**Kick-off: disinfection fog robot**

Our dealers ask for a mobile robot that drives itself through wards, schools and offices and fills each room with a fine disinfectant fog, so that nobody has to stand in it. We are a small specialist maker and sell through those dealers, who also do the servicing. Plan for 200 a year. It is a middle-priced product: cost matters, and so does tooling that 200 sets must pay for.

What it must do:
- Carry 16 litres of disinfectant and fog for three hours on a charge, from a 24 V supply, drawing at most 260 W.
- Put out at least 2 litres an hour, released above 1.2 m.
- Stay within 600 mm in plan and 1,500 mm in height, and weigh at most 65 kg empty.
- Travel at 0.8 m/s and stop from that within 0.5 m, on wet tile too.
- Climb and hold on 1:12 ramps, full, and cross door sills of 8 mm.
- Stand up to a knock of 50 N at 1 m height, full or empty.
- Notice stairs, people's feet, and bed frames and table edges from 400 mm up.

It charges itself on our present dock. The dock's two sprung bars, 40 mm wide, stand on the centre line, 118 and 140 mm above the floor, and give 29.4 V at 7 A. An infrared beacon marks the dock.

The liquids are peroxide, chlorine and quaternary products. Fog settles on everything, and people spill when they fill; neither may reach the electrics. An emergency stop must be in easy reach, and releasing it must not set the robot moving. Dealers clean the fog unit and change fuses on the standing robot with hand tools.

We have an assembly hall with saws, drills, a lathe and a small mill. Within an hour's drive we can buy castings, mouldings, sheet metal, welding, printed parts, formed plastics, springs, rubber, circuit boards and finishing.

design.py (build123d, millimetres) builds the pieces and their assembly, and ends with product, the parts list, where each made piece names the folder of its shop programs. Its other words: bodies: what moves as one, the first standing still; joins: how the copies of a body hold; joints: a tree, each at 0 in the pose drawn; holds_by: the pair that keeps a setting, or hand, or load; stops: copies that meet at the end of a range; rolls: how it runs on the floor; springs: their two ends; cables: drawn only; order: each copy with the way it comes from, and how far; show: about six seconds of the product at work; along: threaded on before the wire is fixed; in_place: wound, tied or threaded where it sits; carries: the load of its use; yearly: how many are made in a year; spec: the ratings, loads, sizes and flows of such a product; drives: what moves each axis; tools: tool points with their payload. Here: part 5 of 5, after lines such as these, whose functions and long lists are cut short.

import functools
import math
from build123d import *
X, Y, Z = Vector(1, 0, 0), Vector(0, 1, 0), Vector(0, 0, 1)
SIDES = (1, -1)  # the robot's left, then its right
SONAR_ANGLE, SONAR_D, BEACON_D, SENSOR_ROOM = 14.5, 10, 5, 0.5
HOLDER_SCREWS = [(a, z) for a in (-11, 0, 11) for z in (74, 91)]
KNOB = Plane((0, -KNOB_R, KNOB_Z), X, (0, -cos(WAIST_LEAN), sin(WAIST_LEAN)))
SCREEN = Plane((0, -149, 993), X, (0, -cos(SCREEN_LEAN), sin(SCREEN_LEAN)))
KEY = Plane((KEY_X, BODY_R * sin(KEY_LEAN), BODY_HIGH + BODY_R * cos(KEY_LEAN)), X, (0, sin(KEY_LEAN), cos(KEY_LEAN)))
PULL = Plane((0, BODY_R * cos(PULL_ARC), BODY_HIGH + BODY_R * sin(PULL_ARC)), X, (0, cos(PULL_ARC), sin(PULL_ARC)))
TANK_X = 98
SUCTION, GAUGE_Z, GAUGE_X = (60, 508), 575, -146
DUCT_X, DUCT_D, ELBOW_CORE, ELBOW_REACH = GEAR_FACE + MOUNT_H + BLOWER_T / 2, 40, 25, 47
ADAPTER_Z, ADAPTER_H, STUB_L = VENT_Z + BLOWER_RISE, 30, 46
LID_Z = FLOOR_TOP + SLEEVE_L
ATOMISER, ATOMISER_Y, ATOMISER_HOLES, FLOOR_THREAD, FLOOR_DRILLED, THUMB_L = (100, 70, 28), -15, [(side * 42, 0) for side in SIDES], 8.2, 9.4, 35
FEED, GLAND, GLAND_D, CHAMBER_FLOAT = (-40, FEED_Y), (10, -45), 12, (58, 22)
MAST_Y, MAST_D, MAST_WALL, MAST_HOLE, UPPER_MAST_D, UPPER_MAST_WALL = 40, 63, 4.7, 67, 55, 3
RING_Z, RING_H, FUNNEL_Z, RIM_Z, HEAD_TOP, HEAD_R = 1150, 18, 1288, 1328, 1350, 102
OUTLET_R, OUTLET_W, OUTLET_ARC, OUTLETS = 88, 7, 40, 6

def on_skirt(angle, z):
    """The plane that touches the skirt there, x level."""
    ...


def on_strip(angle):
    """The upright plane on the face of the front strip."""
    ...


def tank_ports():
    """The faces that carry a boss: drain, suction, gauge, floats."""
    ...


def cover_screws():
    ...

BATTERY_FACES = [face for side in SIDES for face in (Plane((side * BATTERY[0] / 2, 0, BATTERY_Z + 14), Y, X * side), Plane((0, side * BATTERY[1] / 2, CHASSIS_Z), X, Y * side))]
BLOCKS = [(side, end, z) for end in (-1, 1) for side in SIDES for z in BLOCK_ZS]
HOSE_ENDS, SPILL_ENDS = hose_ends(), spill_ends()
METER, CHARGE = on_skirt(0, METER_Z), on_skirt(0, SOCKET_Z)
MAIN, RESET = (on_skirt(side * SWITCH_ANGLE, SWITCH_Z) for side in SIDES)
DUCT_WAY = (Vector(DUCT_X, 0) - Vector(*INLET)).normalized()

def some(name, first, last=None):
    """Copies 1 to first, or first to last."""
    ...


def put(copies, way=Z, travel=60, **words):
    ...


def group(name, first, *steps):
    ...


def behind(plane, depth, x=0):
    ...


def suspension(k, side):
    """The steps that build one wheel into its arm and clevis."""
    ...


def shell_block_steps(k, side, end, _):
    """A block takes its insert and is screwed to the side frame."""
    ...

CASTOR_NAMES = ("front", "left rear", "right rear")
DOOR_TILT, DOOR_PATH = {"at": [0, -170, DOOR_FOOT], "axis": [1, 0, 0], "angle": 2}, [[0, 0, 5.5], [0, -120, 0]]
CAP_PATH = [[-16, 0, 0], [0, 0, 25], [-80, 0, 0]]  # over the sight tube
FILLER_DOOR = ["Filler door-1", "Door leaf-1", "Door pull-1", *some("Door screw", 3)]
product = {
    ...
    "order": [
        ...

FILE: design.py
        put(some("Cliff sensor", 5), -Z), put(some("Cliff screw", 10), -Z), put([*some("Cable grommet", 5), "Overflow grommet-1"], Z, 20),
        put(some("Base post", 4)), put(some("Post screw", 4), -Z),
        *[step for k, side in enumerate(SIDES, 1) for step in (suspension(k, side), put(f"@suspension {k}", -Z, 180))], put(some("Clevis screw", 4), Z, 80),
        put("Anti-roll bar-1", Z, 100), put(some("Bar screw", 2), -X, 30), put(some("Bar screw", 3, 4), X, 30),
        put(some("Battery strap", 2), Z, 110), put(some("Foot screw", 4), Z, 110),
        put(some("Spring", 2), Z, 80),
        group("top", "Top plate-1",
              put("Wheel driver-1", -Z), put(some("Driver screw", 4), -Z),
              put("Sensor hub-1", -Z), put(some("Hub screw", 2), -Z), put("Conduit-1"), put(some("Ranger grommet", 2), Z, 20),
              put(some("Guide rod", 2), Z, 150), put(some("Guide nut", 2)), put(some("Spring spigot", 2), -Z, 140), put(some("Buffer", 2), -Z)),
        put("@top", Z, 150), put(some("Post screw", 5, 8)), put(some("Droop nut", 2), -Z),
        group("skirt", "Skirt-1",
              put("Bumper-1", Z, 140), put("Strip switch-1", -Y), put("Front strip-1", -Y),
              put("Sensor holder-1", Y), *[put(f"Holder screw-{k}", on_skirt(*spot).z_dir, 20) for k, spot in enumerate(HOLDER_SCREWS, 1)],
              *[put(f"Sonar-{k}", on_strip(side * SONAR_ANGLE).z_dir, 25) for k, side in enumerate(SIDES, 1)], put("Dock receiver-1", -Y, 25),
              put(["Meter case-1", "Meter display-1"], METER.z_dir, 25), put("Switch nut-3", -METER.z_dir, 25),
              put("Charge socket-1", CHARGE.z_dir, 25), put("Socket nut-1", -CHARGE.z_dir, 25),
              put("Main switch-1", MAIN.z_dir, 30), put("Switch nut-1", -MAIN.z_dir, 30), put("Reset button-1", RESET.z_dir, 30), put("Switch nut-4", -RESET.z_dir, 30),
              *[put(f"{name}-{k}", -plane.z_dir, 20) for k, plane in enumerate(cover_screws(), 1) for name in ("Contact backing", "Cover insert")]),
        put("@skirt", Z, 200), put(some("Deck spacer", 4)),

        group("deck", "Deck-1", put(some("Edge ranger", 2)), put(some("Ranger screw", 5, 8)), put(some("Ranger nut", 4), -Z)), put("@deck"), put(some("Deck screw", 4)),
        # all that stands on the base is built and leak-tested beside it, and comes off again by four screws
        group("tower", "Waist plate-1",
              put(some("Gap post", 4), -Z), put(some("Waist post", 4)), put("Stowing clip-1", -Y, 20), put(some("Ranger", 2), -Z), put(some("Ranger screw", 4), -Z),
              put("Computer-1"), put(some("Computer screw", 4)), put(some("Speaker", 2)), put(some("Speaker screw", 4)),
              group("lidar", "Lidar bracket-1", put("Frame nut-11", -KNOB.z_dir, 10), put(["Lidar base-1", "Lidar head-1"], -Z), put(some("Lidar screw", 4), Z, 90)),
              put(some("Lidar post", 4)), put("@lidar", Z, 90), put(some("Lidar screw", 5, 8)),
              group("lower shelf", "Lower shelf-1",
                    put(some("Frame nut", 2), -Z, 10), put(some("Frame nut", 3, 4), -X, 10), put(some("Frame nut", 5, 6), X, 10), put("Riser grommet-1", Z, 20)),
              group("waist", "Waist-1",
                    put(some("Waist ledge", 2), -Z, 120), put("Rim trim-1", -Z, 20), put("Collar-1", Z, 120), {"put": ["Collar bead-1"], "in_place": "poured"},
                    put("@lower shelf"), put(some("Waist screw", 4), -Z, 240)),
              put("@waist", Z, 240), put(some("Shelf screw", 4)), put("Mat-1"),
              group("tray", "Drip tray-1", put("Tray grommet-1", Z, 40), put("Tray outlet-1"), put("Pump plinth-1"), put("Leak probe-1")), put("@tray"),
              group("tank", "Tank-1",
                    *[put(f"Tank boss-{k}", plane.z_dir, 20) for k, plane in enumerate(tank_ports(), 1)], put("Filler neck-1"),
                    *[put(f"Port seal-{k}", plane.z_dir, 20) for k, plane in enumerate(tank_ports(), 1)],
                    put("Drain cock-1", -Z, 20), put(["Barb stud-1", "Elbow barb-1"], -X, 20), put(["Gauge stud-1", "Gauge elbow-1"], -X, 20),
                    put("Tank floats-1", Z, 320), put("Grommet-1", Z, 20),
                    group("well", "Spill well-1", put("Neck seal-1", Z, 30), put("Sill seal-1", Y, 20)), put("@well", Z, 80)),
              put("@tank", Z, 200), put("Suction hose-1", -Y, 30), put("Pump-1", -Y, 18, path=[[0, -18, 0], [0, 0, 32], [0, -150, 0]]), put(some("Pump screw", 2)),
              group("gear plate", "Gear plate-1", put(some("Gear plate nut", 2), -Z, 10), put(some("Gear plate nut", 3, 4), -X, 10), put(some("Tank pad", 3, 4), -X)),
              put("@gear plate", X, 10, path=[[0, 0, 35], [70, 0, 0]]), put(some("Foot screw", 5, 6)),
              {"put": some("Tank strap", 2), "in_place": "tied"},
              put(some("Rubber mount", 2), X), put(["Blower case-1", "Blower rotor-1"], X), put(some("Blower screw", 2), X), put("Blower seal-1", X),
              put("Converter-1", X), put(some("Converter screw", 2), X), put("Reserve battery-1", X), put(some("Reserve screw", 2), X),
              put(some("Standoff", 5, 8), X), put("Fog board-1", X), put(some("Board screw", 5, 8), X),
              put("Blower adapter-1", Z, 170), put("Air pipe-1", Z, 130),
              group("upper shelf", "Upper shelf-1",
                    put(some("Tie nut", 4), -Z, 10), put(some("Frame nut", 7, 8), -X, 10), put(some("Frame nut", 9, 10), X, 10),
                    put(["Riser grommet-2", *some("Hose grommet", 2)], Z, 20), put(some("Tank pad", 2), -Z), put("Shelf kerb-1")),
              put("@upper shelf", Z, 200), put(some("Gear plate screw", 2)), put("Sight tube-1", Z, 280), put("Breather-1", Z, 20),
              group("chamber", "Chamber floor-1", put("Standpipe-1", Z, 70), put("Chamber wall-1", Z, 70), put("Hand port-1", -X)),
              put("@chamber", Z, 130), put(some("Tie sleeve", 4)),
              group("lid", "Chamber lid-1",
                    put("Mast socket-1"), put(some("Baffle rod", 2), -Z), put("Baffle-1", -Z), put("Lid seal-1", -Z),
                    put(some("Port seal", 5, 6)), put(["Barb stud-2", "Elbow barb-2"]), put("Gland-1"), put("Chamber floats-1", Z, 100),
                    put("Air stub-1"), put("Air elbow-1"), put("Air stub-2", DUCT_WAY), put("Air elbow-2", DUCT_WAY)),
              put("@lid", Z, 100), put(some("Tie washer", 4)), put(some("Tie screw", 4), Z, 160),
              {"put": ["Feed hose-1", "Drain hose-1", "Spill hose-1"], "in_place": "threaded"}, put("Drain plug-1", X, 20),
              {"put": [*some("Hose clip", 6), "Drain clip-1"], "in_place": "opened"},  # each clip is slid over its hose before that goes on
              put("Strainer-1", Z, 160), put("Filler cap-1", Z, 170),
              *[step for k, side in enumerate(SIDES, 1) for step in (put(f"Side frame-{k}", X * side), put(some("Frame screw", 4 * k - 3, 4 * k), X * side))],
              put(some("Frame seal", 4)),
              *[step for k, block in enumerate(BLOCKS, 1) for step in shell_block_steps(k, *block)],
              group("front", "Front shell-1",
                    put("Screen gasket-1", SCREEN.z_dir), put(["Screen-1", "Screen glass-1"], SCREEN.z_dir),
                    put(some("Screen clamp", 4), -SCREEN.z_dir), put(some("Screen screw", 4), -SCREEN.z_dir), put(some("Jack screw", 4), -SCREEN.z_dir),
                    put("Stop button-1", -Y), put("Stop nut-1", Y), put("Seam flange-1", Y), put("Seam gasket-1", Y)),
              put("@front", -Y, 220),
              group("rear", "Rear shell-1", put("Mast bezel-1"), put("Bezel seal-1", Z, 20), put("Seam flange-2", -Y),
                    put(["Key switch-1", "Key-1"], KEY.z_dir), put("Switch nut-2", -KEY.z_dir), put("Release button-1", Y), put("Switch nut-5", -Y),
                    put(some("Filler ledge", 2), -Y, 160), put("Filler door-1", Y, 120), put(["Fixed leaf-1", "Door leaf-1"], Y),
                    put(some("Hinge screw", 2) + some("Door screw", 2), -Y), put("Door pull-1", PULL.z_dir), put("Door screw-3", -PULL.z_dir)),
              put("@rear", Y, 220),
              group("mast", "Lower mast-1", put("Mast seal-1", -Z, 40), put("Mast ring-1"), put("Upper mast-1"), put("Funnel-1"), put("Head cap-1")),
              put("@mast", Z, 100), put("Mast screw-1", Y, 120, aside=dict.fromkeys(FILLER_DOOR, [0, 130, -210])),  # with the filler door swung down
              group("vent", "Vent panel-1", put("Filter-1", -X), put("Filter holder-1", -X)), put("@vent", X), put(some("Panel screw", 6), X),
              put("Atomiser-1", Z, 44, path=[[0, 0, 44], [0, -ATOMISER_Y, 0], [-240, 0, 0]]), put(some("Atomiser screw", 2), Z, 40, path=[[0, 0, 40], [-240, 0, 0]]),
              put("Port gasket-1", -X, 16, path=CAP_PATH), put("Port cap-1", -X, 16, path=CAP_PATH),
              group("window", "Window panel-1", put("Window-1", -X)), put("@window", -X), put(some("Panel screw", 7, 12), -X)),
        put("@tower", Z, 100), put(some("Post screw", 9, 12), -Z, 130),
        {"put": ["Overflow hose-1"], "in_place": "threaded"}, {"put": ["Overflow clip-1"], "in_place": "opened"},  # through the waist's opening
        group("waist door", "Waist door-1", put(some("Door tab", 2), Y), put("Door spacer-1", -KNOB.z_dir, 20)),
        put("@waist door", Z, 5, turn=DOOR_TILT, path=DOOR_PATH), put("Knob-1", KNOB.z_dir, 30),
        group("pack", "Battery-1", *[put(f"Battery strip-{k}", plane.z_dir, 20) for k, plane in enumerate(BATTERY_FACES, 1)]),
        group("battery", "Battery tray-1", put("Battery pad-1"), put("@pack")), put("@battery", -Z, 120), put(some("Hatch screw", 4), -Z),
        # the leads are plugged into the power board before its hatch goes up; the battery is plugged in last, through the fuse opening
        group("hatch", "Board hatch-1", put(some("Standoff", 4)), put("Power board-1"), put(some("Board screw", 4))), put("@hatch", -Z, 80), put(some("Hatch screw", 5, 8), -Z),
        group("cover", "Contact block-1",
              put(some("Charging contact", 2), Y), put(some("Contact screw", 6), Y), put(some("Ring terminal", 2), -Y), put(some("Terminal washer", 2), -Y),
              put(some("Contact nut", 6), -Y), put(some("Dock receiver", 2, 3), Y, 25), put("Cover seal-1", -Y)),
        put("@cover", Y), *[put(f"Cover screw-{k}", plane.z_dir, 25) for k, plane in enumerate(cover_screws(), 1)],
    ],
    "show": [
        {"move": {"roll": -300, "lidar": 720, "blower": 1440}, "seconds": 1.5, "steady": True},
        {"move": {**{f"{name} swivel": 180 for name in CASTOR_NAMES}, "lidar": 1080, "blower": 2160}, "seconds": 0.7, "steady": True},
        {"move": {"roll": 400, "lidar": 2160, "blower": 4320}, "seconds": 2.3, "steady": True},
        {"move": {"filler door": 120, "lidar": 2520}, "seconds": 0.9},
        {"move": {"filler door": 0, "lidar": 2880}, "seconds": 0.9},
    ],
    "spec": {
        "size": [520, 515, HEAD_TOP],
        "grams": 55000,
        "volts": 24, "watts": 260, "run_hours": 3,
        "flows": [{"of": "water", "bar": 0.03, "in": [-TANK_X - 4, *SUCTION], "out": list(behind(HOSE_ENDS[1], -5)), "bore": 5},  # tank to pump
                  {"of": "water", "bar": 0.2, "in": list(behind(HOSE_ENDS[2], -5)), "out": [*FEED, LID_Z + 3], "bore": 5},  # pump to fog chamber
                  {"of": "air", "bar": 0.002, "in": [DUCT_X, 0, ADAPTER_Z - 20], "out": [OUTLET_R - 4, MAST_Y, RIM_Z + 6], "bore": 6}],  # blower to outlets
    },
}
